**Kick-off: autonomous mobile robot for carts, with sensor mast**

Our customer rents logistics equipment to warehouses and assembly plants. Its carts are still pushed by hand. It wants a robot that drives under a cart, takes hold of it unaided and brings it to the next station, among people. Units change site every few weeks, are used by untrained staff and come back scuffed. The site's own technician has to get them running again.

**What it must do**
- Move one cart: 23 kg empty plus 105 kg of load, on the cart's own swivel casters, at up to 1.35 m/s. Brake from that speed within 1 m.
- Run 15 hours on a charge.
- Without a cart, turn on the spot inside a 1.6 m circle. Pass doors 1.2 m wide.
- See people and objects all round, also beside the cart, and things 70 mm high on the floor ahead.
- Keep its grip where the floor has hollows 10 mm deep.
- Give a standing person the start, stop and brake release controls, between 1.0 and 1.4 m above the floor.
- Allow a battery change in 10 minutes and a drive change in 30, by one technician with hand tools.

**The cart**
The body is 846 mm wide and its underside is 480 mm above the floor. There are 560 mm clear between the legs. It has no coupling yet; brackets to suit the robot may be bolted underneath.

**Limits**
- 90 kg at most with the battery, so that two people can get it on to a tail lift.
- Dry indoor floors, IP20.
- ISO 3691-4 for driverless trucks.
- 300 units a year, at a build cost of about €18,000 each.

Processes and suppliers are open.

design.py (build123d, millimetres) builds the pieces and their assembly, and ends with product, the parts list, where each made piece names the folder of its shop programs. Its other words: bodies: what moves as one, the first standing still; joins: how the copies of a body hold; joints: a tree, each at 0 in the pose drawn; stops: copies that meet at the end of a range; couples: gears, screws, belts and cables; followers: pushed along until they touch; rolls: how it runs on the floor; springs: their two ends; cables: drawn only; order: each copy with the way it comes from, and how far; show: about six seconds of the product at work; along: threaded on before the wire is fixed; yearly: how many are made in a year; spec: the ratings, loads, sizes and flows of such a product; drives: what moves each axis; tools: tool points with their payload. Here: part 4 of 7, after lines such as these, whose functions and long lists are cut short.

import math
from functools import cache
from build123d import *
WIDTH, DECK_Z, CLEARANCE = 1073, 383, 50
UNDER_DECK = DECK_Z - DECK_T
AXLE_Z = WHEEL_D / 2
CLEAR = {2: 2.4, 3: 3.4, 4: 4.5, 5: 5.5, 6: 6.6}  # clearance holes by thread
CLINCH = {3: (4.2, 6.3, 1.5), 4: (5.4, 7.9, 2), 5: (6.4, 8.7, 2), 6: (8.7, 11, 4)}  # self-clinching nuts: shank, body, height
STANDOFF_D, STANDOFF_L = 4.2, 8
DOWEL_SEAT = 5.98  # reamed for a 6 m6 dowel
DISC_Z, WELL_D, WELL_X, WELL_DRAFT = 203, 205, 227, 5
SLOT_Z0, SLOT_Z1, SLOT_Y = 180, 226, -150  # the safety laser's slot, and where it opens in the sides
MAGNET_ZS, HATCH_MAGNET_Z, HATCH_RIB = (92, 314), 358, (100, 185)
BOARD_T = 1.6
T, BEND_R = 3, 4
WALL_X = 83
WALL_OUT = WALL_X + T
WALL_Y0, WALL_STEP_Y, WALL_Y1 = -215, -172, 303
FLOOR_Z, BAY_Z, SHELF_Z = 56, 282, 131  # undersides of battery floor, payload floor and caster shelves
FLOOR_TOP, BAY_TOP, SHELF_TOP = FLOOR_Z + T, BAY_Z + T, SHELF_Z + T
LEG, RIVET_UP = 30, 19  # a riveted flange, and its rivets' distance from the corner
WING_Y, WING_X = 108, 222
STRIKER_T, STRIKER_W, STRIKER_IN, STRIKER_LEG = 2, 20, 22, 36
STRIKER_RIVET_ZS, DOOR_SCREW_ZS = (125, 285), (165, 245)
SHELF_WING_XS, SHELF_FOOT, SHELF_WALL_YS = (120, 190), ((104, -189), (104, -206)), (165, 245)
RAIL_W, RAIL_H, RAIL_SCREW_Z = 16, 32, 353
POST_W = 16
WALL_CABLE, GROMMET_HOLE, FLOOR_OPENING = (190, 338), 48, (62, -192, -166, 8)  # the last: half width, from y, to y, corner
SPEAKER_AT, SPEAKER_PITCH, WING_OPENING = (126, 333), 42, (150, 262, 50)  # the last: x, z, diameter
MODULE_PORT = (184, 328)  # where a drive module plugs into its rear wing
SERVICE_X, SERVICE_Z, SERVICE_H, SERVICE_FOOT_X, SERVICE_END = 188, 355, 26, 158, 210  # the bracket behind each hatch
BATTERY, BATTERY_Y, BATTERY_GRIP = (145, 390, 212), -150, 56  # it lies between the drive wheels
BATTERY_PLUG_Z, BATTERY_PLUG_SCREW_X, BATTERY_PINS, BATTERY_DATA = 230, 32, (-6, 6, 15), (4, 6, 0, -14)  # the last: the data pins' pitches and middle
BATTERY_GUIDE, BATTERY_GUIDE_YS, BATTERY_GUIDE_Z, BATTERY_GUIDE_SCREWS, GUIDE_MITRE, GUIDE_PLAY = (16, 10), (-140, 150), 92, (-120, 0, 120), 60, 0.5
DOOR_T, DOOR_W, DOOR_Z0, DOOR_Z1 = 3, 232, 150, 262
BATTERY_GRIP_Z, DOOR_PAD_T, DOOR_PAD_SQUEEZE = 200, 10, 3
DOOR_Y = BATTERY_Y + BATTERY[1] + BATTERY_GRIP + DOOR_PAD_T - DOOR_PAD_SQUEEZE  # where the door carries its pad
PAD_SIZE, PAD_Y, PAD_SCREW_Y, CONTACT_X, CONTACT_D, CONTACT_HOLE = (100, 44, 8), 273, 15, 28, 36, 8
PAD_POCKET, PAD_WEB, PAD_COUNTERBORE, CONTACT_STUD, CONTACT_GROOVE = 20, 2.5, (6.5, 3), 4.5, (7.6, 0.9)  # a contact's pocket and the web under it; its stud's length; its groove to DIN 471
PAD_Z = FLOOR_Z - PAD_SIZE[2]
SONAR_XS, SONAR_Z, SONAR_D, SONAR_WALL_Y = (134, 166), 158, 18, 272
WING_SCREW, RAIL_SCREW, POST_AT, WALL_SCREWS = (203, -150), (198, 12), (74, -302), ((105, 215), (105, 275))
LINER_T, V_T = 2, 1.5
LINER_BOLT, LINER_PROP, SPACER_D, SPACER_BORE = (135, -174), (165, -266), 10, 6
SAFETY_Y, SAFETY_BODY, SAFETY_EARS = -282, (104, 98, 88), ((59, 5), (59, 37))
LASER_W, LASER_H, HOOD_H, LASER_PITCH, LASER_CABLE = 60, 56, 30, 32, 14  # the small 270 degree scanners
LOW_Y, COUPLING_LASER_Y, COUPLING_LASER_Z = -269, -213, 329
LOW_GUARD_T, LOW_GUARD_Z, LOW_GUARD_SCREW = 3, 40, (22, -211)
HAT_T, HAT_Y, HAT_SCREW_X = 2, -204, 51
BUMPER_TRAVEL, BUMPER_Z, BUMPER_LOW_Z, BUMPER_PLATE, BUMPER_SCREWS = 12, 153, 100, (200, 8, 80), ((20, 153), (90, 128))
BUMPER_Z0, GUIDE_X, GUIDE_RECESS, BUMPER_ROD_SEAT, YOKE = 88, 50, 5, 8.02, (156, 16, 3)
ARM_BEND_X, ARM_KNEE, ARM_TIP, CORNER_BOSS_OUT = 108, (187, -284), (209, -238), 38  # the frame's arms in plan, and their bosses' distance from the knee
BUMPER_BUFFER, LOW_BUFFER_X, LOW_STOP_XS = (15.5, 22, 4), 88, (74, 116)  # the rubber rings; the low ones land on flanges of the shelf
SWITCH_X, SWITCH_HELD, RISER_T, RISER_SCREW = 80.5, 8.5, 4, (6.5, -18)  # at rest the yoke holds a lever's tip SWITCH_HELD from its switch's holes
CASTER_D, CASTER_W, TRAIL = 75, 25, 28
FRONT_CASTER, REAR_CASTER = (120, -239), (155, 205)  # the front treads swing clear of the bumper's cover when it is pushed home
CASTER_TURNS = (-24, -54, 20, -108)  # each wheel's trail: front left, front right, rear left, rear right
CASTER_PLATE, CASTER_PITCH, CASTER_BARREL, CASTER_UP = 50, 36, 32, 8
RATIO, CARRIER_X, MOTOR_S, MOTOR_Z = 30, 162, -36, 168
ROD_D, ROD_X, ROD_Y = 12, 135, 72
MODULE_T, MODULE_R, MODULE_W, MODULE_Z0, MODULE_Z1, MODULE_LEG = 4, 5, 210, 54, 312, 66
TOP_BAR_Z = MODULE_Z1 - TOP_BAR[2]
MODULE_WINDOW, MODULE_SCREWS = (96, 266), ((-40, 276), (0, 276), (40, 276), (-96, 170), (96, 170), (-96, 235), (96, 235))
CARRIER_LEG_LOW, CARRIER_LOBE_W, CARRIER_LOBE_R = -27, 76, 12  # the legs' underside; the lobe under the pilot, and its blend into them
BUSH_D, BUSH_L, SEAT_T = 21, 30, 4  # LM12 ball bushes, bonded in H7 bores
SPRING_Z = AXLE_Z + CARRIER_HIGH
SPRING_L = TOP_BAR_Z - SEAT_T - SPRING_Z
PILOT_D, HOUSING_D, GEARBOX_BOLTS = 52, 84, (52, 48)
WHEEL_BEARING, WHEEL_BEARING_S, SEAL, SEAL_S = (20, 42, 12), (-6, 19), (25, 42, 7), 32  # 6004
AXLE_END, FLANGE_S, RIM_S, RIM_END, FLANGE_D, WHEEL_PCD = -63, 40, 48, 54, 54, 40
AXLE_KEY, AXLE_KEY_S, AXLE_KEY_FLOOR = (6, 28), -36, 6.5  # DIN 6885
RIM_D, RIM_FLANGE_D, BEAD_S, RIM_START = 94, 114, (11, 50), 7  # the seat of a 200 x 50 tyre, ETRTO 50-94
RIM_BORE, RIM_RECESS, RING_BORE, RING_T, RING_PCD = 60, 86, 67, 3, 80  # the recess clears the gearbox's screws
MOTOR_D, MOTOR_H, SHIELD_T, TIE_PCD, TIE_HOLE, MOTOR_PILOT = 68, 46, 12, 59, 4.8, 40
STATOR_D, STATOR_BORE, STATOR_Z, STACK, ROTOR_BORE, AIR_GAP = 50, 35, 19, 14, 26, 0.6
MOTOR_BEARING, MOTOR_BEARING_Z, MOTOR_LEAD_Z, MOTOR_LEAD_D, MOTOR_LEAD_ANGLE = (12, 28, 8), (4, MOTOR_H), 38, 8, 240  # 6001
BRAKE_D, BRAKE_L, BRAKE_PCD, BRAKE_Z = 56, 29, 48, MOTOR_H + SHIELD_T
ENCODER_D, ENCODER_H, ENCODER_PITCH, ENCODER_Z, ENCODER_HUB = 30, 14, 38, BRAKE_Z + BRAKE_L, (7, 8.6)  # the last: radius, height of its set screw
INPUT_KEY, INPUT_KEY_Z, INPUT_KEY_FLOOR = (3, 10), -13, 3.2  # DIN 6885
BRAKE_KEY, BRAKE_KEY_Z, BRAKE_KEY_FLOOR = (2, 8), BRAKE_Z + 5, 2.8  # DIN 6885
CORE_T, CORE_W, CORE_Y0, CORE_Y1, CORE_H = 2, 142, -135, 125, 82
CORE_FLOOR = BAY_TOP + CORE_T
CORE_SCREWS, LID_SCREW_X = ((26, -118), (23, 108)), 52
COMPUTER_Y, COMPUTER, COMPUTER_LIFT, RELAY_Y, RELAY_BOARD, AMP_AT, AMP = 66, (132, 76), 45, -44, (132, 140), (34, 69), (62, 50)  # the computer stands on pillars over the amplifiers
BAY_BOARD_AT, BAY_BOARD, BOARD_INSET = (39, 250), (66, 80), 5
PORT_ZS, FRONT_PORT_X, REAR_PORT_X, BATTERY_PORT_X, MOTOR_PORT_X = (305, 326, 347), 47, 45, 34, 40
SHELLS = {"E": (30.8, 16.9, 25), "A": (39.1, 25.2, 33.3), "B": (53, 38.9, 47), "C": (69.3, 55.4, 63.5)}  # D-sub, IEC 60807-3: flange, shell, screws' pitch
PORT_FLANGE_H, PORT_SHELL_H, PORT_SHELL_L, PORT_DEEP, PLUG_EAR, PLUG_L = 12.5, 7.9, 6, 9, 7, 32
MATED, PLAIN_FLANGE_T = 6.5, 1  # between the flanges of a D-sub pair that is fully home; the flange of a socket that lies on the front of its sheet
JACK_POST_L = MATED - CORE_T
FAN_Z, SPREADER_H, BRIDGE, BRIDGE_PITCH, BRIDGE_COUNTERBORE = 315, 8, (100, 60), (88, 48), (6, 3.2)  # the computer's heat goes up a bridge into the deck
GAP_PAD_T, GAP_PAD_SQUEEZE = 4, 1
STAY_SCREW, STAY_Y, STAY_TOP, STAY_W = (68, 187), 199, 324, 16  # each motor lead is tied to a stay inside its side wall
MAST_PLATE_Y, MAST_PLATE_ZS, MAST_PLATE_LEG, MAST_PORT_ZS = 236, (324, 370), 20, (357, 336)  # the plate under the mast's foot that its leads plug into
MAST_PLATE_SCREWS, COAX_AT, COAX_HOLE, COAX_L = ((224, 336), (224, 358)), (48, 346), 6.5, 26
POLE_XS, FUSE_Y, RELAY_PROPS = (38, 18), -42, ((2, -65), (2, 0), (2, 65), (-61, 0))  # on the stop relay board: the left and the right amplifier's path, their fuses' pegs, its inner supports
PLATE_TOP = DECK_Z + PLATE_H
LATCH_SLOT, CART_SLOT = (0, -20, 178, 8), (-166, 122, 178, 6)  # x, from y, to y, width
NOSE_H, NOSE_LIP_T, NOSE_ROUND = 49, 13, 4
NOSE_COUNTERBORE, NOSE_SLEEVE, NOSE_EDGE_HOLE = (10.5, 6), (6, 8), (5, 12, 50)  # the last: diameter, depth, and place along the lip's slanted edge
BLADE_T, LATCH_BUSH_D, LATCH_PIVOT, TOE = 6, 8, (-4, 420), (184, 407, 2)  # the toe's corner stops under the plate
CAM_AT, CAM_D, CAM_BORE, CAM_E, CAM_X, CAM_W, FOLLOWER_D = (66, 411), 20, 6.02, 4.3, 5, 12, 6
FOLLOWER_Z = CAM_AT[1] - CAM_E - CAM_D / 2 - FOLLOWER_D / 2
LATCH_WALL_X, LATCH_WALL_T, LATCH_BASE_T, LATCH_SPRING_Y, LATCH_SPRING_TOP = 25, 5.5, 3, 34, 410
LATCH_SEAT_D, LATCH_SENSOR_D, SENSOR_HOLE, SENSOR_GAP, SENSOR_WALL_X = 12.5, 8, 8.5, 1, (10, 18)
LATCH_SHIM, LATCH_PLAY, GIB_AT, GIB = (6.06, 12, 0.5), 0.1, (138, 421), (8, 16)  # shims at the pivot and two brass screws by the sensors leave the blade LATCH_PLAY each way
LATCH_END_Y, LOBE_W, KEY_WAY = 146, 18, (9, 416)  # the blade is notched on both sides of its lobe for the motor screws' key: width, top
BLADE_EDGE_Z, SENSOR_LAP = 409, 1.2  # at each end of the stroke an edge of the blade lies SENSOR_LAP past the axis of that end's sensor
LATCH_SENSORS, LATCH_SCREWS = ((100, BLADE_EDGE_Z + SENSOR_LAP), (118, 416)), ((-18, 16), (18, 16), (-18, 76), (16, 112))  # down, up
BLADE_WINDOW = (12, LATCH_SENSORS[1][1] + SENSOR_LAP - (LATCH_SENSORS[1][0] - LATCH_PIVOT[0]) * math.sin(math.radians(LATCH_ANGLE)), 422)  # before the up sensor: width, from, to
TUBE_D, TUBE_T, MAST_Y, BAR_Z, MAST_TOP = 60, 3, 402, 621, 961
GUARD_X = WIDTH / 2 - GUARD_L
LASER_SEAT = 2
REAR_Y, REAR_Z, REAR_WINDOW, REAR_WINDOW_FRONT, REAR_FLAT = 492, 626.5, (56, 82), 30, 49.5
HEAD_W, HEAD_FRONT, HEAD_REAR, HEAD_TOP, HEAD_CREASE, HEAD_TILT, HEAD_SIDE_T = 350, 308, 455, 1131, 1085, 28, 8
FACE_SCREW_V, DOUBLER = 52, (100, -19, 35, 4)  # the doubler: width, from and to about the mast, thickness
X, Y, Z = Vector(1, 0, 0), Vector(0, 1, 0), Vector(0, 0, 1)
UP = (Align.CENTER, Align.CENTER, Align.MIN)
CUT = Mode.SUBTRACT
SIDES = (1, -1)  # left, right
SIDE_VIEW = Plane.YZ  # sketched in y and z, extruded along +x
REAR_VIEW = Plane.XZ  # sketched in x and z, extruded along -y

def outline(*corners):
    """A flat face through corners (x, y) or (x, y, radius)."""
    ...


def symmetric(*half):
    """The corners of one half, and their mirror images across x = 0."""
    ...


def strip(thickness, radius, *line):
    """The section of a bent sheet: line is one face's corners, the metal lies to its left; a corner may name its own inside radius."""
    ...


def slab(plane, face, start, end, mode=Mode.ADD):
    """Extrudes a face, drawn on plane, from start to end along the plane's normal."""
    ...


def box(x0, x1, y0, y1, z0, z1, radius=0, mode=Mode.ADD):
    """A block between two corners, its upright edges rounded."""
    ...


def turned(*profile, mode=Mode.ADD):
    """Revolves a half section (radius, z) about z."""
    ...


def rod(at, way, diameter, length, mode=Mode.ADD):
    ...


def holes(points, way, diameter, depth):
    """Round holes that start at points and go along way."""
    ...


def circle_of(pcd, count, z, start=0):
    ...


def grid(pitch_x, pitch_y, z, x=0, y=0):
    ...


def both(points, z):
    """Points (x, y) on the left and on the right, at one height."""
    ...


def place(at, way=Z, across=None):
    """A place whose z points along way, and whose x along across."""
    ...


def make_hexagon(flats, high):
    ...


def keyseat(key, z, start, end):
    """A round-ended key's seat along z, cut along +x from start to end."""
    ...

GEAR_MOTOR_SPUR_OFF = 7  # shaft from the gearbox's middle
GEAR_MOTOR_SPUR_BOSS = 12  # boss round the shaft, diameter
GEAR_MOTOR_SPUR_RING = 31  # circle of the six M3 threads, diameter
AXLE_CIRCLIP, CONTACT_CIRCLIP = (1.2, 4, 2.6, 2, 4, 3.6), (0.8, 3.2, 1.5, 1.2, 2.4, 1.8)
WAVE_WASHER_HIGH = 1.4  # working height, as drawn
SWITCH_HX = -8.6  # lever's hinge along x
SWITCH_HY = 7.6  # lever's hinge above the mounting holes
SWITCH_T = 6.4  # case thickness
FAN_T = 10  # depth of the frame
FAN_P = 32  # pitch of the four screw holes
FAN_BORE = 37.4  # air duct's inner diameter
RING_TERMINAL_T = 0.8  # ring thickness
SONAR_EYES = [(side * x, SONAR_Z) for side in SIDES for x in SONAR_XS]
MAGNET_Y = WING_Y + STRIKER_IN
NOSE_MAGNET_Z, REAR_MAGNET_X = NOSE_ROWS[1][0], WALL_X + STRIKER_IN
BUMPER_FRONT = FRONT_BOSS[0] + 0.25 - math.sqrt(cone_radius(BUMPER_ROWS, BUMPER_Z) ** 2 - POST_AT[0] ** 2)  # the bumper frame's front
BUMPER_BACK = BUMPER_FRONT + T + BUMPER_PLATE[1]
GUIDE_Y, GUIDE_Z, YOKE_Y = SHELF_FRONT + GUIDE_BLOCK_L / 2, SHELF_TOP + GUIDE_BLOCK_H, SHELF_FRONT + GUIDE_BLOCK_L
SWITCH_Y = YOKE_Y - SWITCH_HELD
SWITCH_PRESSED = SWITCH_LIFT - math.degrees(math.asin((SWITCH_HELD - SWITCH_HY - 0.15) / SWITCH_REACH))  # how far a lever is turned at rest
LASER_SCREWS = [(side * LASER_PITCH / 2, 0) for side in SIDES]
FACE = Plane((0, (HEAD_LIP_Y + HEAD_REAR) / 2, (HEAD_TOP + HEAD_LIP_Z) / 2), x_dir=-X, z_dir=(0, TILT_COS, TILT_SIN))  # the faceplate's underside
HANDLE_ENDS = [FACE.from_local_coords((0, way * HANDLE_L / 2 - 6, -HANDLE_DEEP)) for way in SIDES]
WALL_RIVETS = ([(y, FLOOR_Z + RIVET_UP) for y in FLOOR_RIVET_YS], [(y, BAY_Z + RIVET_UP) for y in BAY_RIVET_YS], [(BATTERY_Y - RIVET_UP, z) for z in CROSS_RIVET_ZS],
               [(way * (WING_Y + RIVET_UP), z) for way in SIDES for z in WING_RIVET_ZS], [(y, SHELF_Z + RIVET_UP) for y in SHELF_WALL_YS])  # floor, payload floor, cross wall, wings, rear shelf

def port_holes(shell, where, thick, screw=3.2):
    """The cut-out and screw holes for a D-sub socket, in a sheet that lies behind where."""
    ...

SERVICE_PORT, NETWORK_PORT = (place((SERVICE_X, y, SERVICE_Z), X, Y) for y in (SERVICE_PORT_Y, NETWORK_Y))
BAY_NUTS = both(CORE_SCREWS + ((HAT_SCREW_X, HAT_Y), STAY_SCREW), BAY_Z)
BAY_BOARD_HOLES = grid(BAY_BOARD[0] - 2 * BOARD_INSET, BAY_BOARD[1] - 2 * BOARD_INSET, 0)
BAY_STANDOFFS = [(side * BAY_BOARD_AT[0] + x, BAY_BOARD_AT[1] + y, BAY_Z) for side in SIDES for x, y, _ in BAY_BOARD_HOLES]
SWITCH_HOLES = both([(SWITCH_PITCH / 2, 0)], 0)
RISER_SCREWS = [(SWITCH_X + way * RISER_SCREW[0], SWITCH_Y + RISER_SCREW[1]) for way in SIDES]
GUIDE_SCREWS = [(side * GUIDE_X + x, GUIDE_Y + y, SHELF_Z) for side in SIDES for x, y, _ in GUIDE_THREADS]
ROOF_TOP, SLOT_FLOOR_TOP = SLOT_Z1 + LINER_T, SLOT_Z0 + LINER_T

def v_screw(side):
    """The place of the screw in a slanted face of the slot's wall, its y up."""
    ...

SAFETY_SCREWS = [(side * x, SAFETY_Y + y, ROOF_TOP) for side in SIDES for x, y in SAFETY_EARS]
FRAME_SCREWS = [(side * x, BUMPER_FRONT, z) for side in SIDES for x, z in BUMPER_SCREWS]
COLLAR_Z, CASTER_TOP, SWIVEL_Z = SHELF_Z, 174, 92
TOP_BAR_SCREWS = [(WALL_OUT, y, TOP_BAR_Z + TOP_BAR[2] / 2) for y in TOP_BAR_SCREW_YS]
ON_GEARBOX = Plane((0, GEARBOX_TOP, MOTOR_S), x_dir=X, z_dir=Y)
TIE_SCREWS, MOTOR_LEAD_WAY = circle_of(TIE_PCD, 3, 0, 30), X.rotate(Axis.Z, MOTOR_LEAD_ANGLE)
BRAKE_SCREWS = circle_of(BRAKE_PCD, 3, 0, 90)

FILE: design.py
@cache
def make_end_shield():
    """The upper bearing slides in it under a wave washer; the brake's disc rubs on its top."""
    r, seat, pilot, deep = MOTOR_D / 2, MOTOR_BEARING[1] / 2 + 0.01, STATOR_D / 2, MOTOR_BEARING[2] + WAVE_WASHER_HIGH
    with BuildPart() as shield:
        turned((seat + 0.5, -3), (pilot - 0.5, -3), (pilot, -2.5), (pilot, 0), (r, 0), (r, SHIELD_T - 0.5), (r - 0.5, SHIELD_T), (11, SHIELD_T), (11, deep), (seat, deep), (seat, -2.5))
        holes(TIE_SCREWS, Z, CLEAR[3], SHIELD_T)
        holes([(x, y, SHIELD_T) for x, y, _ in BRAKE_SCREWS], -Z, 3, 8)
    return shield.part


@cache
def make_rotor_shaft():
    seat, hub, top = MOTOR_BEARING[0] / 2 + 0.005, ROTOR_BORE / 2 - 0.03, ENCODER_Z + 11
    low, high, magnets = MOTOR_BEARING_Z[0] + MOTOR_BEARING[2], MOTOR_BEARING_Z[1], STATOR_Z - 2
    with BuildPart() as shaft:
        turned((0, -21), (4.5, -21), (4.98, -20.5), (4.98, 2), (seat - 0.5, 2), (seat, 3), (seat, low), (7.5, low), (7.5, magnets - 3), (hub + 1.5, magnets - 3), (hub + 1.5, magnets), (hub, magnets),
               (hub, magnets + STACK + 3.5), (hub - 0.5, magnets + STACK + 4), (7.5, magnets + STACK + 4), (7.5, high), (seat, high), (seat, high + 8.5), (seat - 0.5, high + 9.5), (3.99, high + 9.5), (3.99, top - 0.5), (3.5, top), (1, top), (0, top - 1.7))
        keyseat(INPUT_KEY, INPUT_KEY_Z, INPUT_KEY_FLOOR, 6)
        keyseat(BRAKE_KEY, BRAKE_KEY_Z, BRAKE_KEY_FLOOR, 6)
    return shaft.part


@cache
def make_stator():
    with BuildPart() as stator:
        turned((STATOR_BORE / 2, 0), (STATOR_D / 2, 0), (STATOR_D / 2, STACK), (STATOR_BORE / 2, STACK))
        with Locations((0, 0, STACK / 2)):
            with PolarLocations(STATOR_BORE / 2, 18):
                Box(2.4, 1.2, STACK, mode=CUT)
    return stator.part


@cache
def make_winding():
    """The end windings on one face of the stator."""
    with BuildPart() as winding:
        turned((STATOR_BORE / 2 + 1.3, 0), (STATOR_D / 2 - 1.6, 0), (STATOR_D / 2 - 1.6, 4, 1.5), (STATOR_BORE / 2 + 1.3, 4, 1.5))
        with Locations((0, 0, 4)):
            with PolarLocations(21, 18):
                Box(8, 0.8, 6, mode=CUT)
    return winding.part


@cache
def make_magnet_ring():
    r = STATOR_BORE / 2 - AIR_GAP
    with BuildPart() as ring:
        turned((ROTOR_BORE / 2, -2), (r, -2), (r, STACK + 2), (ROTOR_BORE / 2, STACK + 2))
        with Locations((0, 0, STACK / 2)):
            with PolarLocations(r, 20):
                Box(4, 0.5, STACK + 4, mode=CUT)
    return ring.part


ENCODER_SCREWS = both([(ENCODER_PITCH / 2, 0)], 0)


@cache
def make_brake_body():
    with BuildPart() as body:
        turned((7.5, 5), (BRAKE_D / 2 - 0.5, 5), (BRAKE_D / 2 - 0.5, 8), (BRAKE_D / 2, 8), (BRAKE_D / 2, BRAKE_L - 0.5), (BRAKE_D / 2 - 0.5, BRAKE_L), (7.5, BRAKE_L))
        for p in BRAKE_SCREWS:
            rod(p, Z, 5.5, 6)
        holes(BRAKE_SCREWS, Z, 3.2, BRAKE_L)
        holes([(x, y, BRAKE_L) for x, y, _ in ENCODER_SCREWS], -Z, 3, 6)
    return body.part


@cache
def make_brake_disc():
    with BuildPart() as disc:
        turned((4, 0.1), (20, 0.1), (20, 4.9), (7, 4.9), (7, 10), (4, 10))
        box(0, 5, -BRAKE_KEY[0] / 2, BRAKE_KEY[0] / 2, 0, 10, mode=CUT)
    return disc.part


@cache
def make_encoder_case():
    r = ENCODER_D / 2
    with BuildPart() as case:
        box(-23, 23, -5, 5, 0, 2, 5)
        turned((0, 0), (r, 0), (r, ENCODER_H, 1.5), (0, ENCODER_H))
        box(-7, 7, -r - 5, 0, 0, ENCODER_H - 3, 1)
        turned((0, 0), (6.5, 0), (6.5, 2), (r - 1.5, 2), (r - 1.5, ENCODER_H - 1.5), (0, ENCODER_H - 1.5), mode=CUT)
        holes(ENCODER_SCREWS, Z, CLEAR[3], 2)
        holes([(0, 0, ENCODER_HUB[1])], Y, CLEAR[3], r)  # for the set screw's key
    return case.part


@cache
def make_encoder_disc():
    hub, z = ENCODER_HUB
    with BuildPart() as disc:
        turned((4, 2.5), (6, 2.5), (6, 5.5), (12.7, 5.5), (12.7, 6.1), (hub, 6.1), (hub, 11), (4, 11))
        holes([(0, 0, z)], Y, 3, hub)
    return disc.part


# ---------------------------------------------------------------- controller and boards

CORE_TOP = BAY_TOP + CORE_H
COMPUTER_HOLES = grid(COMPUTER[0] - 2 * BOARD_INSET, COMPUTER[1] - 2 * BOARD_INSET, 0)
RELAY_HOLES = grid(RELAY_BOARD[0] - 2 * BOARD_INSET, RELAY_BOARD[1] - 2 * BOARD_INSET, 0) + [(*p, 0) for p in RELAY_PROPS]
AMP_HOLES = [(way * (AMP[0] / 2 - 4), way * (AMP[1] / 2 - 4), 0) for way in SIDES]
CORE_STANDOFFS = [(x + dx, y + dy, BAY_TOP) for (x, y), pattern in (((0, COMPUTER_Y), COMPUTER_HOLES), ((0, RELAY_Y), RELAY_HOLES), (AMP_AT, AMP_HOLES), ((-AMP_AT[0], AMP_AT[1]), AMP_HOLES)) for dx, dy, _ in pattern]
LID_SCREWS = both(((LID_SCREW_X, CORE_Y0 + 12), (LID_SCREW_X, CORE_Y1 - 12)), CORE_TOP)
OTHER_HAND = Pos(0, 0, 2 * SERVICE_Z) * Rot(0, 180, 0)  # takes the left service bracket to the right
D_SUBS = {"Battery line": ("C", "17W5, five contacts of 40 A and twelve of 5 A"), "Motor": ("B", "13W3, three contacts of 40 A and ten of 5 A"), "Charge": ("A", "3W3, three contacts of 40 A"),
          "Module": ("B", "13W3, three contacts of 40 A and ten of 5 A"), "Signal": ("A", "HD26, 3 A, keyed by a blanked contact"), "Service": ("E", "DE9, 5 A")}
# each socket: its kind, and its place CORE_T before its flange, which is the sheet's face for all but the modules'
CORE_PORTS = {name: (kind, place((x, y, PORT_ZS[row]), Y * math.copysign(1, y), X)) for name, kind, x, y, row in (
    ("bumper", "Signal", -FRONT_PORT_X, CORE_Y0, 1), ("front lasers", "Signal", FRONT_PORT_X, CORE_Y0, 1), ("safety laser", "Signal", -FRONT_PORT_X, CORE_Y0, 2), ("battery", "Battery line", BATTERY_PORT_X, CORE_Y0, 2),
    ("left motor", "Motor", MOTOR_PORT_X, CORE_Y1, 0), ("right motor", "Motor", -MOTOR_PORT_X, CORE_Y1, 0),
    ("panel", "Signal", -REAR_PORT_X, CORE_Y1, 1), ("charge", "Charge", 0, CORE_Y1, 1), ("service", "Signal", REAR_PORT_X, CORE_Y1, 1),
    ("sonar", "Signal", -REAR_PORT_X, CORE_Y1, 2), ("mast lasers", "Signal", 0, CORE_Y1, 2), ("latch", "Signal", REAR_PORT_X, CORE_Y1, 2))}
MAST_PORTS = {name: ("Signal", place((0, MAST_PLATE_Y, z), Y, X)) for name, z in zip(("head", "crossbar"), MAST_PORT_ZS)}
MODULE_PORTS = {f"{hand} module": ("Module", place((side * MODULE_PORT[0], WING_Y - PLAIN_FLANGE_T - CORE_T, MODULE_PORT[1]), -Y, X)) for hand, side in zip(("left", "right"), SIDES)}
SERVICE_PORTS = {"user stop": ("Service", OTHER_HAND * SERVICE_PORT), "joystick": ("Service", SERVICE_PORT)}
REAR_MOUNTED = {**CORE_PORTS, **MAST_PORTS, **SERVICE_PORTS}
PORTS = {**REAR_MOUNTED, **MODULE_PORTS}
PLUGGED = [name for name in PORTS if name != "joystick"]  # the user stop's socket holds a jumper plug
COAX_PORTS = [place((side * COAX_AT[0], MAST_PLATE_Y, COAX_AT[1]), Y, X) for side in SIDES]
COAX_WAY = Vector(0, CORE_Y1, PORT_ZS[0])  # where the radio's two leads leave the controller
CORE_BOARD_Z = BAY_TOP + STANDOFF_L
COMPUTER_Z = CORE_BOARD_Z + COMPUTER_LIFT
BRIDGE_Z = COMPUTER_Z + SPREADER_H
BRIDGE_H = UNDER_DECK - GAP_PAD_T + GAP_PAD_SQUEEZE - BRIDGE_Z
FAN_SCREWS = [(x, CORE_Y0, z) for x, z, _ in grid(FAN_P, FAN_P, 0, 0, FAN_Z)]


@cache
def make_controller_tray():
    top = CORE_TOP - CORE_T
    with BuildPart() as tray:
        slab(SIDE_VIEW, strip(CORE_T, 2, (CORE_Y0 + 18, top), (CORE_Y0, top), (CORE_Y0, BAY_TOP), (CORE_Y1, BAY_TOP), (CORE_Y1, top), (CORE_Y1 - 18, top)), -CORE_W / 2, CORE_W / 2)
        holes(CORE_STANDOFFS, Z, STANDOFF_D, CORE_T)
        holes(both(CORE_SCREWS, BAY_TOP), Z, CLEAR[4], CORE_T)
        box(-40, 40, CORE_Y0, CORE_Y1, top - 5, CORE_TOP, mode=CUT)
        holes(LID_SCREWS, -Z, CLINCH[3][0], 2 * CORE_T)
        holes([(0, CORE_Y0, FAN_Z)], Y, FAN_BORE, CORE_T)
        holes(FAN_SCREWS, Y, CLEAR[3], CORE_T)
        holes([COAX_WAY], -Y, LASER_CABLE, CORE_T)
        for kind, where in CORE_PORTS.values():
            port_holes(D_SUBS[kind][0], where, CORE_T)
    return tray.part


@cache
def make_lead_stay():
    """A motor lead is tied to it through the slot and over the top, too short to reach the other side's socket."""
    with BuildPart() as stay:
        slab(SIDE_VIEW, strip(CORE_T, 2, (STAY_Y - 18, BAY_TOP), (STAY_Y, BAY_TOP), (STAY_Y, STAY_TOP)), -STAY_W / 2, STAY_W / 2)
        holes([(0, STAY_SCREW[1], BAY_TOP)], Z, CLEAR[4], CORE_T)
        box(-2, 2, STAY_Y - CORE_T, STAY_Y, STAY_TOP - 15, STAY_TOP - 11, mode=CUT)
    return stay.part


@cache
def make_controller_lid():
    out = CORE_W / 2 + CORE_T + 2
    with BuildPart() as lid:
        slab(REAR_VIEW, strip(CORE_T, 2, (out, BAY_TOP + 24), (out, CORE_TOP), (-out, CORE_TOP), (-out, BAY_TOP + 24)), -CORE_Y1, -CORE_Y0)
        holes(LID_SCREWS, -Z, CLEAR[3], CORE_T)
        for y in range(-100, 21, 20):
            box(-48, 48, y - 2.5, y + 2.5, CORE_TOP - CORE_T, CORE_TOP, 2.5, CUT)
        x, y = (size / 2 + 2 for size in BRIDGE)
        box(-x, x, COMPUTER_Y - y, COMPUTER_Y + y, CORE_TOP - CORE_T, CORE_TOP, 3, CUT)
    return lid.part


@cache
def make_mast_plate():
    """Stands across the bay under the mast's foot, its sockets toward the rear opening."""
    tip = MAST_PLATE_Y - MAST_PLATE_LEG
    with BuildPart() as plate:
        slab(Plane.XY, strip(CORE_T, 2, *symmetric((WALL_X, tip), (WALL_X, MAST_PLATE_Y))), *MAST_PLATE_ZS)
        holes([(-WALL_X, *p) for p in MAST_PLATE_SCREWS], X, CLINCH[4][0], 2 * WALL_X)
        holes([port.position for port in COAX_PORTS], -Y, COAX_HOLE, CORE_T)
        for kind, where in MAST_PORTS.values():
            port_holes(D_SUBS[kind][0], where, CORE_T)
    return plate.part


@cache
def make_socket(kind):
    """A D-sub socket, its flange's front on z = 0. A tapped flange lies behind its sheet; the modules' plain ones lie before theirs."""
    long, shell, pitch = SHELLS[D_SUBS[kind][0]]
    thick, hole = (PLAIN_FLANGE_T, 3.2) if kind == "Module" else (4, 3)
    with BuildPart() as socket:
        box(-long / 2, long / 2, -PORT_FLANGE_H / 2, PORT_FLANGE_H / 2, -thick, 0, 1.5)
        box(-shell / 2, shell / 2, -PORT_SHELL_H / 2, PORT_SHELL_H / 2, -PORT_DEEP, PORT_SHELL_L, 2)
        holes(both([(pitch / 2, 0)], 0), -Z, hole, thick)
    return socket.part


@cache
def make_jack_post(length):
    """Clamps a socket to its sheet, and takes the plug's screw."""
    with BuildPart() as post:
        add(make_hexagon(5, length))
        rod((0, 0, 0), -Z, 3, 6)
        holes([(0, 0, length)], -Z, 3, 3.5)
    return post.part


@cache
def make_pillar():
    with BuildPart() as pillar:
        add(make_hexagon(5.5, COMPUTER_LIFT))
        rod((0, 0, 0), -Z, 3, 6)
        holes([(0, 0, COMPUTER_LIFT)], -Z, 3, 8)
    return pillar.part


@cache
def make_plug(kind):
    """Its ears lie on the jack posts, and its shell reaches into the sheet's cut-out; z = 0 is its port's place."""
    (long, shell, pitch), ears = SHELLS[D_SUBS[kind][0]], JACK_POST_L + PLUG_EAR
    x, y = shell / 2 + 0.1, PORT_SHELL_H / 2 + 0.1
    with BuildPart() as plug:
        box(-long / 2, long / 2, -7.5, 7.5, JACK_POST_L, ears, 2)
        box(-x - 0.5, x + 0.5, -y - 0.5, y + 0.5, JACK_POST_L - PORT_SHELL_L, JACK_POST_L, 2.5)
        slab(REAR_VIEW, outline(*symmetric((x + 0.5, ears), (x + 0.5, PLUG_L - 10), (7, PLUG_L))), -7.5, 7.5)
        box(-x, x, -y, y, JACK_POST_L - PORT_SHELL_L, JACK_POST_L, 2, CUT)
        holes(both([(pitch / 2, 0)], JACK_POST_L), Z, 3.2, PLUG_EAR)
    return plug.part


@cache
def make_coax_socket():
    """A bulkhead socket at the end of one of the radio's leads."""
    with BuildPart() as socket:
        turned((0, -CORE_T - 7), (2, -CORE_T - 7), (2, -CORE_T - 2), (4.5, -CORE_T - 2), (4.5, -CORE_T), (3, -CORE_T), (3, 10), (0, 10))
    return socket.part


@cache
def make_coax_plug():
    """The end of an antenna's lead; z = 0 is the sheet's face."""
    with BuildPart() as plug:
        with Locations((0, 0, 5)):
            add(make_hexagon(8, 8))
        rod((0, 0, 10), Z, 4.5, COAX_L - 10)
        holes([(0, 0, 5)], Z, 6, 5)
    return plug.part


def board(size, pattern):
    box(-size[0] / 2, size[0] / 2, -size[1] / 2, size[1] / 2, 0, BOARD_T)
    holes(pattern, Z, 3.2, BOARD_T)


@cache
def make_computer():
    with BuildPart() as computer:
        board(COMPUTER, COMPUTER_HOLES)
        box(-52, 52, -30, 30, BOARD_T, SPREADER_H)
        holes(grid(*BRIDGE_PITCH, SPREADER_H), -Z, 3, 6)
    return computer.part


@cache
def make_heat_bridge():
    """Screwed to the computer's heat spreader on thermal paste. With its pad and the deck it has 0.83 K/W to the room: 29 K at 35 W."""
    x, y = (size / 2 for size in BRIDGE)
    with BuildPart() as bridge:
        box(-x, x, -y, y, 0, BRIDGE_H)
        holes(grid(*BRIDGE_PITCH, BRIDGE_H), -Z, CLEAR[3], BRIDGE_H)
        holes(grid(*BRIDGE_PITCH, BRIDGE_H), -Z, *BRIDGE_COUNTERBORE)
    return bridge.part


@cache
def make_gap_pad():
    with BuildPart() as pad:
        Box(*BRIDGE, GAP_PAD_T, align=UP)
    return pad.part


@cache
def make_amplifier():
    with BuildPart() as amplifier:
        board(AMP, AMP_HOLES)
        box(-22, 22, -18, 18, BOARD_T, 14, 2)
    return amplifier.part


@cache
def make_relay_board():
    with BuildPart() as relays:
        board(RELAY_BOARD, RELAY_HOLES)
        holes([(x, FUSE_Y, 0) for x in POLE_XS], Z, 2.4, BOARD_T)
    return relays.part


@cache
def make_latch_board():
    with BuildPart() as latch:
        board(BAY_BOARD, BAY_BOARD_HOLES)
    return latch.part


@cache
def make_sonar_board():
    with BuildPart() as sonar:
        board(BAY_BOARD, BAY_BOARD_HOLES)
    return sonar.part



LATCH_FLOOR = DECK_Z + LATCH_BASE_T
CHEEK_X, FORK_Z = (BLADE_T / 2 + LATCH_SHIM[2] + LATCH_PLAY, 11), LATCH_SPRING_TOP - 4
LATCH_MOTOR_THREADS = [(x, y - GEAR_MOTOR_SPUR_OFF, 0) for x, y, _ in circle_of(GEAR_MOTOR_SPUR_RING, 6, 0, 30)]
LATCH_MOTOR_SCREWS = [(x, y) for x, y, _ in LATCH_MOTOR_THREADS if abs(x) > 1]


@cache
def make_latch_frame():
    motor_y, motor_z = CAM_AT
    with BuildPart() as frame:
        box(-24, LATCH_WALL_X, -18, LATCH_END_Y, DECK_Z, LATCH_FLOOR)
        box(-CHEEK_X[1], CHEEK_X[1], -18, LATCH_PIVOT[0] + 12, LATCH_FLOOR, 428)
        box(-CHEEK_X[0], CHEEK_X[0], -18, LATCH_PIVOT[0] + 12, FORK_Z, 428, mode=CUT)
        box(LATCH_WALL_X - LATCH_WALL_T, LATCH_WALL_X, motor_y - 22, motor_y + 22, LATCH_FLOOR, 424)
        box(-SENSOR_WALL_X[1], -SENSOR_WALL_X[0], 88, LATCH_END_Y, LATCH_FLOOR, 428)
        box(*SENSOR_WALL_X, 2 * GIB_AT[0] - LATCH_END_Y, LATCH_END_Y, LATCH_FLOOR, 428)
        holes([(*p, DECK_Z) for p in LATCH_SCREWS], Z, CLEAR[4], LATCH_BASE_T)
        holes([(0, LATCH_SPRING_Y, LATCH_FLOOR)], -Z, LATCH_SEAT_D, 1.5)
        holes([(-CHEEK_X[1], *LATCH_PIVOT)], X, DOWEL_SEAT, 2 * CHEEK_X[1])
        holes([(LATCH_WALL_X, motor_y, motor_z)], -X, GEAR_MOTOR_SPUR_BOSS + 0.3, LATCH_WALL_T)
        holes([(LATCH_WALL_X, motor_y + y, motor_z + z) for y, z in LATCH_MOTOR_SCREWS], -X, CLEAR[3], LATCH_WALL_T)
        holes([(-SENSOR_WALL_X[1], *p) for p in LATCH_SENSORS], X, SENSOR_HOLE, SENSOR_WALL_X[1])
        holes([(-SENSOR_WALL_X[1], *GIB_AT)], X, GIB[0], 2 * SENSOR_WALL_X[1])
    return frame.part


@cache
def make_latch_blade():
    """Drawn in side view, from z = 0 to its thickness."""
    top, under, y, cam = PLATE_TOP - 0.5, LATCH_SPRING_TOP, LATCH_SPRING_Y, CAM_AT[0]
    window, (wide, z0, z1), (way, roof) = LATCH_SENSORS[1][0], BLADE_WINDOW, KEY_WAY
    fore, aft = cam - LOBE_W / 2, cam + LOBE_W / 2
    with BuildPart() as blade:
        slab(Plane.XY, outline((-15, under, 4), (y - 3, under), (y - 3, under - 9, 1.5), (y + 3, under - 9, 1.5), (y + 3, under),
                               (fore - way, under, 2), (fore - way, roof, 4), (fore, roof, 4), (fore, LATCH_FLOOR + 1, 3), (aft, LATCH_FLOOR + 1, 3), (aft, roof, 4), (aft + way, roof, 4), (aft + way, BLADE_EDGE_Z, 2),
                               (106, BLADE_EDGE_Z, 3), (110, 394, 3), (LATCH_END_Y, 394, 3), (LATCH_END_Y + 4, under - 4, 3), (158, under - 4, 3), (164, TOE[1] - 10, 3), (TOE[0], TOE[1] - 10, 2), TOE,
                               (LATCH_SLOT[2] - 7, TOE[1], 2), (LATCH_SLOT[2] - 6, top, 2), (-15, top, 6)), 0, BLADE_T)
        holes([(*LATCH_PIVOT, 0)], Z, LATCH_BUSH_D, BLADE_T)
        holes([(cam, FOLLOWER_Z, 0)], Z, DOWEL_SEAT, BLADE_T)
        box(window - wide / 2, window + wide / 2, z0, z1, 0, BLADE_T, 2, CUT)
    return blade.part


@cache
def make_dowel(d, length):
    with BuildPart() as dowel:
        turned((0, 0), (d / 2 - 0.4, 0), (d / 2, 0.8), (d / 2, length - 0.8), (d / 2 - 0.4, length), (0, length))
    return dowel.part


@cache
def make_latch_cam():
    """An eccentric about the gear motor's shaft, thick side toward -y."""
    with BuildPart() as cam:
        rod((0, -CAM_E, 0), Z, CAM_D, CAM_W)
        holes([(0, 0, 0)], Z, CAM_BORE, CAM_W)
        holes([(0, 0, CAM_W - 3)], -Y, 3, CAM_D)
    return cam.part


@cache
def make_latch_sensor():
    with BuildPart() as sensor:
        turned((0, 0), (4, 0), (4, -26), (3, -26), (3, -32), (0, -32))
    return sensor.part


@cache
def make_cart_sensor():
    with BuildPart() as sensor:
        box(-6, 6, -20, 20, 0, 4, 2)
        box(-6, 6, -10, 10, 0, 40, 2)
        holes([(0, way * 15, 0) for way in SIDES], Z, CLEAR[4], 4)
    return sensor.part


# ---------------------------------------------------------------- where the copies stand
# A screw's or rivet's place has its z pointing out through the head.

def upright(at, way):
    """A place whose z points along a level way, and whose y is up."""
    return place(at, way, Z.cross(way))


def at(points, way=Z):
    return [place(p, way) for p in points]


def within(frames, places):
    return [frame * p for frame in frames for p in places]


def up(frames, *heights):
    return within(frames, [Pos(0, 0, z) for z in heights])


def radial(z, radius, ways):
    return [place(Z * z + way * radius, way) for way in ways]


HOME = [Location()]
HALF_TURNS = [Location(), Rot(0, 0, 180)]  # the left and the right drive module
AXLES = within(HALF_TURNS, [upright((CARRIER_X, 0, AXLE_Z), X)])
MOTORS = within(AXLES, [Location(ON_GEARBOX)])
RODS = within(HALF_TURNS, [Pos(ROD_X, way * ROD_Y, 0) for way in SIDES])
CASTER_XY = [(side * x, y) for x, y in (FRONT_CASTER, REAR_CASTER) for side in SIDES]
CASTERS = [Pos(x, y, 0) for x, y in CASTER_XY]
FORKS = [p * Rot(0, 0, turn) for p, turn in zip(CASTERS, CASTER_TURNS)]
CASTER_WHEELS = within(FORKS, [upright((TRAIL, 0, CASTER_D / 2), Y)])
DISCS = [upright((side * WELL_X, 0, DISC_Z), side * X) for side in SIDES]
SIDE_LASERS = [place((side * GUARD_X, MAST_Y, BAR_Z), side * X, -side * Z) for side in SIDES]
REAR_LASER = [Pos(0, REAR_Y, REAR_Z)]
LASERS = [place((0, LOW_Y, SHELF_Z), -Z, X), Pos(0, COUPLING_LASER_Y, COUPLING_LASER_Z), *up(SIDE_LASERS + REAR_LASER, LASER_SEAT)]
STRIKERS = ([upright((side * (WING_X - T), way * MAGNET_Y, 0), -side * X) for side in SIDES for way in SIDES] + [upright((side * REAR_MAGNET_X, WALL_Y1 - T, 0), -Y) for side in SIDES])
STRIKER_RIVETS = within(STRIKERS, at([(0, z, -T) for z in STRIKER_RIVET_ZS], -Z))
# Each rivet's head lies on the side that is open when it is set.
RIVETS = {**{(hand, sheet): [place((side * x, y, z), side * way * X) for y, z in row] for hand, side in zip(("left", "right"), SIDES)
             for sheet, row, x, way in zip(("floor", "payload floor", "cross wall", "wings", "rear shelf"), WALL_RIVETS, 3 * [WALL_OUT] + 2 * [WALL_X], (1, 1, 1, -1, -1))},
          **{(hand, "shelf to wing"): at([(side * x, WING_Y, SHELF_Z + RIVET_UP) for x in SHELF_WING_XS], -Y) for hand, side in zip(("left", "right"), SIDES)},
          ("front", "shelf"): at(both([(x, -WING_Y - 2 * T) for x in SHELF_WING_XS], SHELF_Z + RIVET_UP), -Y) + at(both(SHELF_FOOT, SHELF_Z), -Z)}
RIVET_SEAMS = [seam for seam, row in RIVETS.items() for _ in row]
SIDE_BOSSES = [place((side * WING_X, way * MAGNET_Y, z), side * X, (0, way * MAGNET_Y, z - DISC_Z)) for side in SIDES for way in SIDES for z in MAGNET_ZS]
FRONT_BOSSES = [place((side * POST_AT[0], y, z), -Y, (side * 4, 0, lean)) for y, z, lean in ((POST_AT[1] - POST_W / 2, NOSE_MAGNET_Z, 1), (BUMPER_FRONT, BUMPER_Z, -1)) for side in SIDES]
LOW_BOSSES = [place((side * POST_AT[0], BUMPER_FRONT, BUMPER_LOW_Z), -Y, (side * 4, 0, -1)) for side in SIDES]
REAR_BOSSES = [place((side * REAR_MAGNET_X, WALL_Y1, z), Y, side * X) for z in (*MAGNET_ZS, HATCH_MAGNET_Z) for side in SIDES]
HATCH_SEATS = [place((side * WING_X, MAGNET_Y, HATCH_MAGNET_Z), side * X) for side in SIDES]
SPEAKERS = [upright((side * SPEAKER_AT[0], -WING_Y - T, SPEAKER_AT[1]), -Y) for side in SIDES]
SONARS = [upright((x, SONAR_WALL_Y, z), Y) for x, z in SONAR_EYES]
SWITCH_FEET = at(both([(SWITCH_X, SWITCH_Y)], SHELF_TOP))
SWITCHES = [foot * Pos(0, 0, RISER_T + (level + over) * SWITCH_T) * Rot(0, 180 * over, 0) for foot, over in zip(SWITCH_FEET, (1, 0)) for level in range(2)]  # the levers' tips point inboard
GUIDES = [upright((side * GUIDE_X, BUMPER_BACK, GUIDE_Z), Y) for side in SIDES]
V_SCREWS = [Location(v_screw(side)) for side in SIDES]
TERMINALS = [place((side * CONTACT_X, PAD_Y, PAD_Z + CONTACT_STUD), Z, side * X) for side in SIDES]
BRIDGE_AT = [Pos(0, COMPUTER_Y, BRIDGE_Z)]
GIBS = [upright((side * (BLADE_T / 2 + LATCH_PLAY + GIB[1]), *GIB_AT), side * X) for side in SIDES]
FAN = [place((0, CORE_Y0 + CORE_T + FAN_T, FAN_Z), -Y, -X)]
NOSE_SLEEVE_L, HEAD_FLOOR = NOSE_H - NOSE_COUNTERBORE[1], MAST_TOP + T + DOUBLER[3]
BATTERY_PLUG = [upright((0, BATTERY_Y - T, BATTERY_PLUG_Z), -Y)]
PANEL = [Location(FACE.offset(T))]
CAM = [upright((CAM_X, *CAM_AT), X)]
LATCH_MOTOR = [upright((LATCH_WALL_X, *CAM_AT), -X)]
HANDLES = [place((HANDLE_ENDS[0] + HANDLE_ENDS[1]) / 2 + side * X * HEAD_W / 2, side * X, FACE.y_dir) for side in SIDES]
BAY_BOARD_Z, PILLARS = BAY_Z + STANDOFF_L, len(COMPUTER_HOLES)
SERVICE_BRACKETS = [Location(), OTHER_HAND]
LATCH_SPRING_Z = LATCH_FLOOR - 1.5
FLAT = lambda points: [Pos(*p) for p in points]


def corner_bosses(z, turn):
    """A boss's place on each arm of the bumper's frame; its mitre falls this far round from the arm's tip toward the floor."""
    places = []
    for side in SIDES:
        knee, tip = (Vector(side * x, y, z) for x, y in (ARM_KNEE, ARM_TIP))
        along = (tip - knee).normalized()
        places.append(place(knee + along * CORNER_BOSS_OUT, side * along.cross(Z), along * math.cos(math.radians(turn)) - Z * math.sin(math.radians(turn))))
    return places


def jack_places(names, z):
    """The two screws' places at each of these ports."""
    return [where * p for kind, where in map(PORTS.get, names) for p in FLAT(both([(SHELLS[D_SUBS[kind][0]][2] / 2, 0)], z))]


PLACES = {
    # chassis
    "Left wall": HOME, "Right wall": HOME, "Wing": HALF_TURNS, "Counter wing": HALF_TURNS, "Battery floor": HOME, "Payload floor": HOME, "Cross wall": HOME,
    "Front shelf": HOME, "Left rear shelf": HOME, "Right rear shelf": HOME, "Striker": STRIKERS,
    "Striker rivet": STRIKER_RIVETS, "Chassis rivet": [rivet for row in RIVETS.values() for rivet in row],
    "Module nut": within(HALF_TURNS, at([(WALL_X, y, z) for y, z in MODULE_SCREWS], -X)),
    "Wall nut": at(both(WALL_SCREWS, UNDER_DECK - T), -Z), "Wing nut insert": at(both([WING_SCREW], UNDER_DECK - T), -Z), "Shelf nut": at(both((LINER_BOLT, LINER_PROP), SHELF_Z), -Z),

    "Door nut": within(STRIKERS[4:], FLAT((0, z, STRIKER_T) for z in DOOR_SCREW_ZS)), "Bay nut": at(BAY_NUTS, -Z),
    "Cable grommet": [place(p, way) for side in SIDES for p, way in (((side * WALL_OUT, *WALL_CABLE), side * X), ((side * SPEAKER_AT[0], WING_Y, SPEAKER_AT[1]), -Y))], "Floor edging": HOME,
    "Battery guide": [Pos(side * WALL_X, 0, BATTERY_GUIDE_Z) * Rot(0, 90 - side * 90, 0) for side in SIDES],
    "Battery guide screw": [place((side * WALL_OUT, y, BATTERY_GUIDE_Z), side * X) for side in SIDES for y in BATTERY_GUIDE_SCREWS],
    "Side rail": FLAT(both([(RAIL_SCREW[0], 0)], UNDER_DECK)),
    "Rail screw": [place((side * RAIL_SCREW[0], way * (WING_Y + T), RAIL_SCREW_Z), way * Y) for side in SIDES for way in SIDES],
    "Charge pad": [Pos(0, PAD_Y, PAD_Z)], "Charge contact": FLAT(both([(CONTACT_X, PAD_Y)], PAD_Z)), "Contact circlip": within(TERMINALS, [Pos(0, 0, PAD_WEB - CONTACT_STUD) * Rot(0, 0, -90)]),
    "Charge pad screw": at([(0, PAD_Y + way * PAD_SCREW_Y, PAD_Z + PAD_COUNTERBORE[1]) for way in SIDES], -Z),
    "Ring terminal": TERMINALS, "Ring terminal sleeve": TERMINALS, "Terminal screw": up(TERMINALS, RING_TERMINAL_T),
    "Speaker": SPEAKERS, "Speaker screw": within(SPEAKERS, FLAT(grid(SPEAKER_PITCH, SPEAKER_PITCH, 2))),
    "Sonar": SONARS, "Sonar nut": within(SONARS, [place((0, 0, -T), -Z, X)]),
    "Battery": [Pos(0, BATTERY_Y, FLOOR_TOP)], "Battery plug": BATTERY_PLUG, "Battery pin": within(BATTERY_PLUG, FLAT((x, 0, 0) for x in BATTERY_PINS)),
    "Battery plug frame": BATTERY_PLUG, "Battery data pin": within(BATTERY_PLUG, FLAT(grid(*BATTERY_DATA))),
    "Battery plug screw": within(BATTERY_PLUG, at(both([(BATTERY_PLUG_SCREW_X, 0)], -T), -Z)),
    "Battery door": HOME, "Door pad": [upright((0, DOOR_Y, BATTERY_GRIP_Z), -Y)],
    "Door screw": at([(side * REAR_MAGNET_X, WALL_Y1 + DOOR_T, z) for side in SIDES for z in DOOR_SCREW_ZS], Y),
    # casters
    "Caster housing": CASTERS, "Caster plunger": CASTERS, "Caster spring": up(CASTERS, COLLAR_Z + 4), "Caster fork": FORKS, "Caster hub": CASTER_WHEELS, "Caster tread": CASTER_WHEELS,
    "Caster screw": within(CASTERS, FLAT(grid(CASTER_PITCH, CASTER_PITCH, SHELF_TOP))),
    # drive modules
    "Module plate": HALF_TURNS, "Module screw": within(HALF_TURNS, at([(WALL_OUT + MODULE_T, y, z) for y, z in MODULE_SCREWS], X)),
    "Guide rod": up(RODS, MODULE_Z0 + MODULE_T), "Rod screw": within(RODS, [place((0, 0, MODULE_Z0), -Z)]),
    "Top bar": up(HALF_TURNS, TOP_BAR_Z), "Top bar screw": within(HALF_TURNS, at(TOP_BAR_SCREWS, -X)), "Draw screw": up(RODS, MODULE_Z1),
    "Droop pad": up(RODS, MODULE_Z0 + MODULE_T), "Bump pad": up(RODS, SPRING_Z), "Suspension spring": up(RODS, SPRING_Z), "Spring guide": up(RODS, SPRING_Z + SPRING_L),
    "Carrier": AXLES, "Lower ball bush": up(RODS, AXLE_Z + CARRIER_LEG_LOW), "Upper ball bush": up(RODS, SPRING_Z - BUSH_L),
    "Bearing housing": AXLES, "Wheel bearing outer ring": up(AXLES, *WHEEL_BEARING_S), "Wheel bearing inner ring": up(AXLES, *WHEEL_BEARING_S),
    "Bearing spacer": up(AXLES, WHEEL_BEARING_S[0] + WHEEL_BEARING[2]), "Shaft seal": up(AXLES, SEAL_S), "Axle": AXLES, "Axle key": within(AXLES, [place((AXLE_KEY_FLOOR, 0, AXLE_KEY_S), X, Z)]),
    "Axle circlip": up(AXLES, WHEEL_BEARING_S[0] - AXLE_CIRCLIP[0]),
    "Gearbox case": AXLES, "Gearbox ring gear": AXLES, "Gearbox pinion": MOTORS, "Gearbox screw": within(AXLES, FLAT(grid(*GEARBOX_BOLTS, 6))),
    "Rim": AXLES, "Tyre": AXLES, "Bead ring": up(AXLES, BEAD_S[1]), "Bead screw": within(AXLES, FLAT(circle_of(RING_PCD, 6, BEAD_S[1] + RING_T))),
    "Wheel screw": within(AXLES, FLAT(circle_of(WHEEL_PCD, 4, RIM_END, 45))),
    "Motor housing": MOTORS, "Motor stator": up(MOTORS, STATOR_Z), "Motor winding": within(MOTORS, [place((0, 0, STATOR_Z), -Z, X), Pos(0, 0, STATOR_Z + STACK)]),
    "Motor rotor": up(MOTORS, STATOR_Z), "Rotor shaft": MOTORS, "End shield": up(MOTORS, MOTOR_H),
    "Motor bearing outer ring": up(MOTORS, *MOTOR_BEARING_Z), "Motor bearing inner ring": up(MOTORS, *MOTOR_BEARING_Z), "Wave washer": up(MOTORS, MOTOR_H + MOTOR_BEARING[2]),
    "Input key": within(MOTORS, [place((INPUT_KEY_FLOOR, 0, INPUT_KEY_Z), X, Z)]), "Brake key": within(MOTORS, [place((BRAKE_KEY_FLOOR, 0, BRAKE_KEY_Z), X, Z)]), "Tie screw": within(up(MOTORS, BRAKE_Z), FLAT(TIE_SCREWS)),
    "Brake body": up(MOTORS, BRAKE_Z), "Brake disc": up(MOTORS, BRAKE_Z), "Brake screw": within(up(MOTORS, ENCODER_Z), FLAT(BRAKE_SCREWS)),
    "Encoder case": up(MOTORS, ENCODER_Z), "Encoder disc": up(MOTORS, ENCODER_Z), "Encoder screw": within(up(MOTORS, ENCODER_Z + 2), FLAT(ENCODER_SCREWS)),
    "Encoder set screw": within(up(MOTORS, ENCODER_Z + ENCODER_HUB[1]), [place((0, ENCODER_HUB[0] - 0.01, 0), Y)]),
    # bumper, scan slot and lasers
    "Bumper frame": HOME, "Bumper plate": [upright((0, BUMPER_FRONT + T, BUMPER_Z0), -Y)], "Bumper frame screw": at(FRAME_SCREWS, -Y),
    "Bumper rod": up(GUIDES, -BUMPER_PLATE[1]), "Bumper spring": GUIDES, "Bumper yoke": [upright((0, YOKE_Y, GUIDE_Z), Y)],
    "Bumper buffer": GUIDES + at(both([(LOW_BUFFER_X, BUMPER_BACK)], BUMPER_LOW_Z), Y),
    "Bumper rod screw": at(both([(GUIDE_X, BUMPER_FRONT)], GUIDE_Z), -Y) + at(both([(GUIDE_X, YOKE_Y + YOKE[2])], GUIDE_Z), Y),
    "Guide block": FLAT(both([(GUIDE_X, GUIDE_Y)], SHELF_TOP)), "Guide block screw": at(GUIDE_SCREWS, -Z),
    "Switch riser": SWITCH_FEET, "Riser screw": FLAT(both(RISER_SCREWS, SHELF_TOP + RISER_T)), "Switch screw": within(up(SWITCH_FEET, RISER_T + 2 * SWITCH_T), FLAT(SWITCH_HOLES)),
    "Bumper switch": SWITCHES, "Bumper switch terminals": SWITCHES,
    "Bumper switch lever": within(SWITCHES, [Pos(SWITCH_HX, SWITCH_HY) * Rot(0, 0, -SWITCH_PRESSED) * Pos(-SWITCH_HX, -SWITCH_HY)]),
    "Slot wall screw": V_SCREWS, "Slot wall nut": within(V_SCREWS, at([(0, 0, -V_T - LINER_T)], -Z)),
    "Slot floor": HOME, "Slot roof": HOME, "Slot wall": HOME, "Lower spacer": FLAT(both((LINER_BOLT, LINER_PROP), SHELF_TOP)), "Upper spacer": FLAT(both([LINER_BOLT], SLOT_FLOOR_TOP)),
    "Liner bolt": FLAT(both([LINER_BOLT], ROOF_TOP)), "Liner screw": FLAT(both([LINER_PROP], SLOT_FLOOR_TOP)),
    "Nose post": FLAT(both([POST_AT], ROOF_TOP)), "Post screw": at(both([POST_AT], SLOT_Z1), -Z),
    "Safety laser scanner": [Pos(0, SAFETY_Y, ROOF_TOP)], "Safety laser window": [Pos(0, SAFETY_Y, ROOF_TOP)], "Safety laser screw": within(FLAT(SAFETY_SCREWS), at([(0, 0, -LINER_T)], -Z)),
    "Laser scanner": LASERS, "Laser window": LASERS,
    "Base laser screw": [frame * place((x, y, -t), -Z) for frame, t in zip(LASERS, (T, HAT_T)) for x, y in LASER_SCREWS],
    "Mast laser screw": within(SIDE_LASERS + REAR_LASER, at([(x, y, -6) for x, y in LASER_SCREWS], -Z)),
    "Low laser guard": HOME, "Low guard screw": FLAT(both([LOW_GUARD_SCREW], SHELF_TOP)), "Low guard nut": at(both([LOW_GUARD_SCREW], SHELF_Z - LOW_GUARD_T), -Z),
    "Laser stand": HOME, "Stand screw": FLAT(both([(HAT_SCREW_X, HAT_Y)], BAY_TOP + HAT_T)),
    # controller and boards
    "Controller tray": HOME, "Controller lid": HOME, "Tray screw": FLAT(both(CORE_SCREWS, CORE_FLOOR)), "Lid screw": FLAT(LID_SCREWS),
    "Lead stay": FLAT(both([(STAY_SCREW[0], 0)], 0)), "Stay screw": FLAT(both([STAY_SCREW], BAY_TOP + CORE_T)),
    "Lid nut": within(FLAT(LID_SCREWS), at([(0, 0, -2 * CORE_T)], -Z)),
    "Fan frame": FAN, "Fan rotor": FAN, "Fan leads": FAN, "Fan screw": at(FAN_SCREWS, -Y), "Fan nut": within(FAN, at(grid(FAN_P, FAN_P, 0), -Z)),
    "Tray standoff": FLAT(CORE_STANDOFFS), "Bay standoff": FLAT(BAY_STANDOFFS), "Board screw": up(FLAT(CORE_STANDOFFS[PILLARS:] + BAY_STANDOFFS), STANDOFF_L + BOARD_T),
    "Computer pillar": up(FLAT(CORE_STANDOFFS[:PILLARS]), STANDOFF_L), "Computer screw": up(FLAT(CORE_STANDOFFS[:PILLARS]), STANDOFF_L + COMPUTER_LIFT + BOARD_T),
    "Computer": [Pos(0, COMPUTER_Y, COMPUTER_Z)], "Stop relay board": [Pos(0, RELAY_Y, CORE_BOARD_Z)], "Motor amplifier": FLAT(both([AMP_AT], CORE_BOARD_Z)),
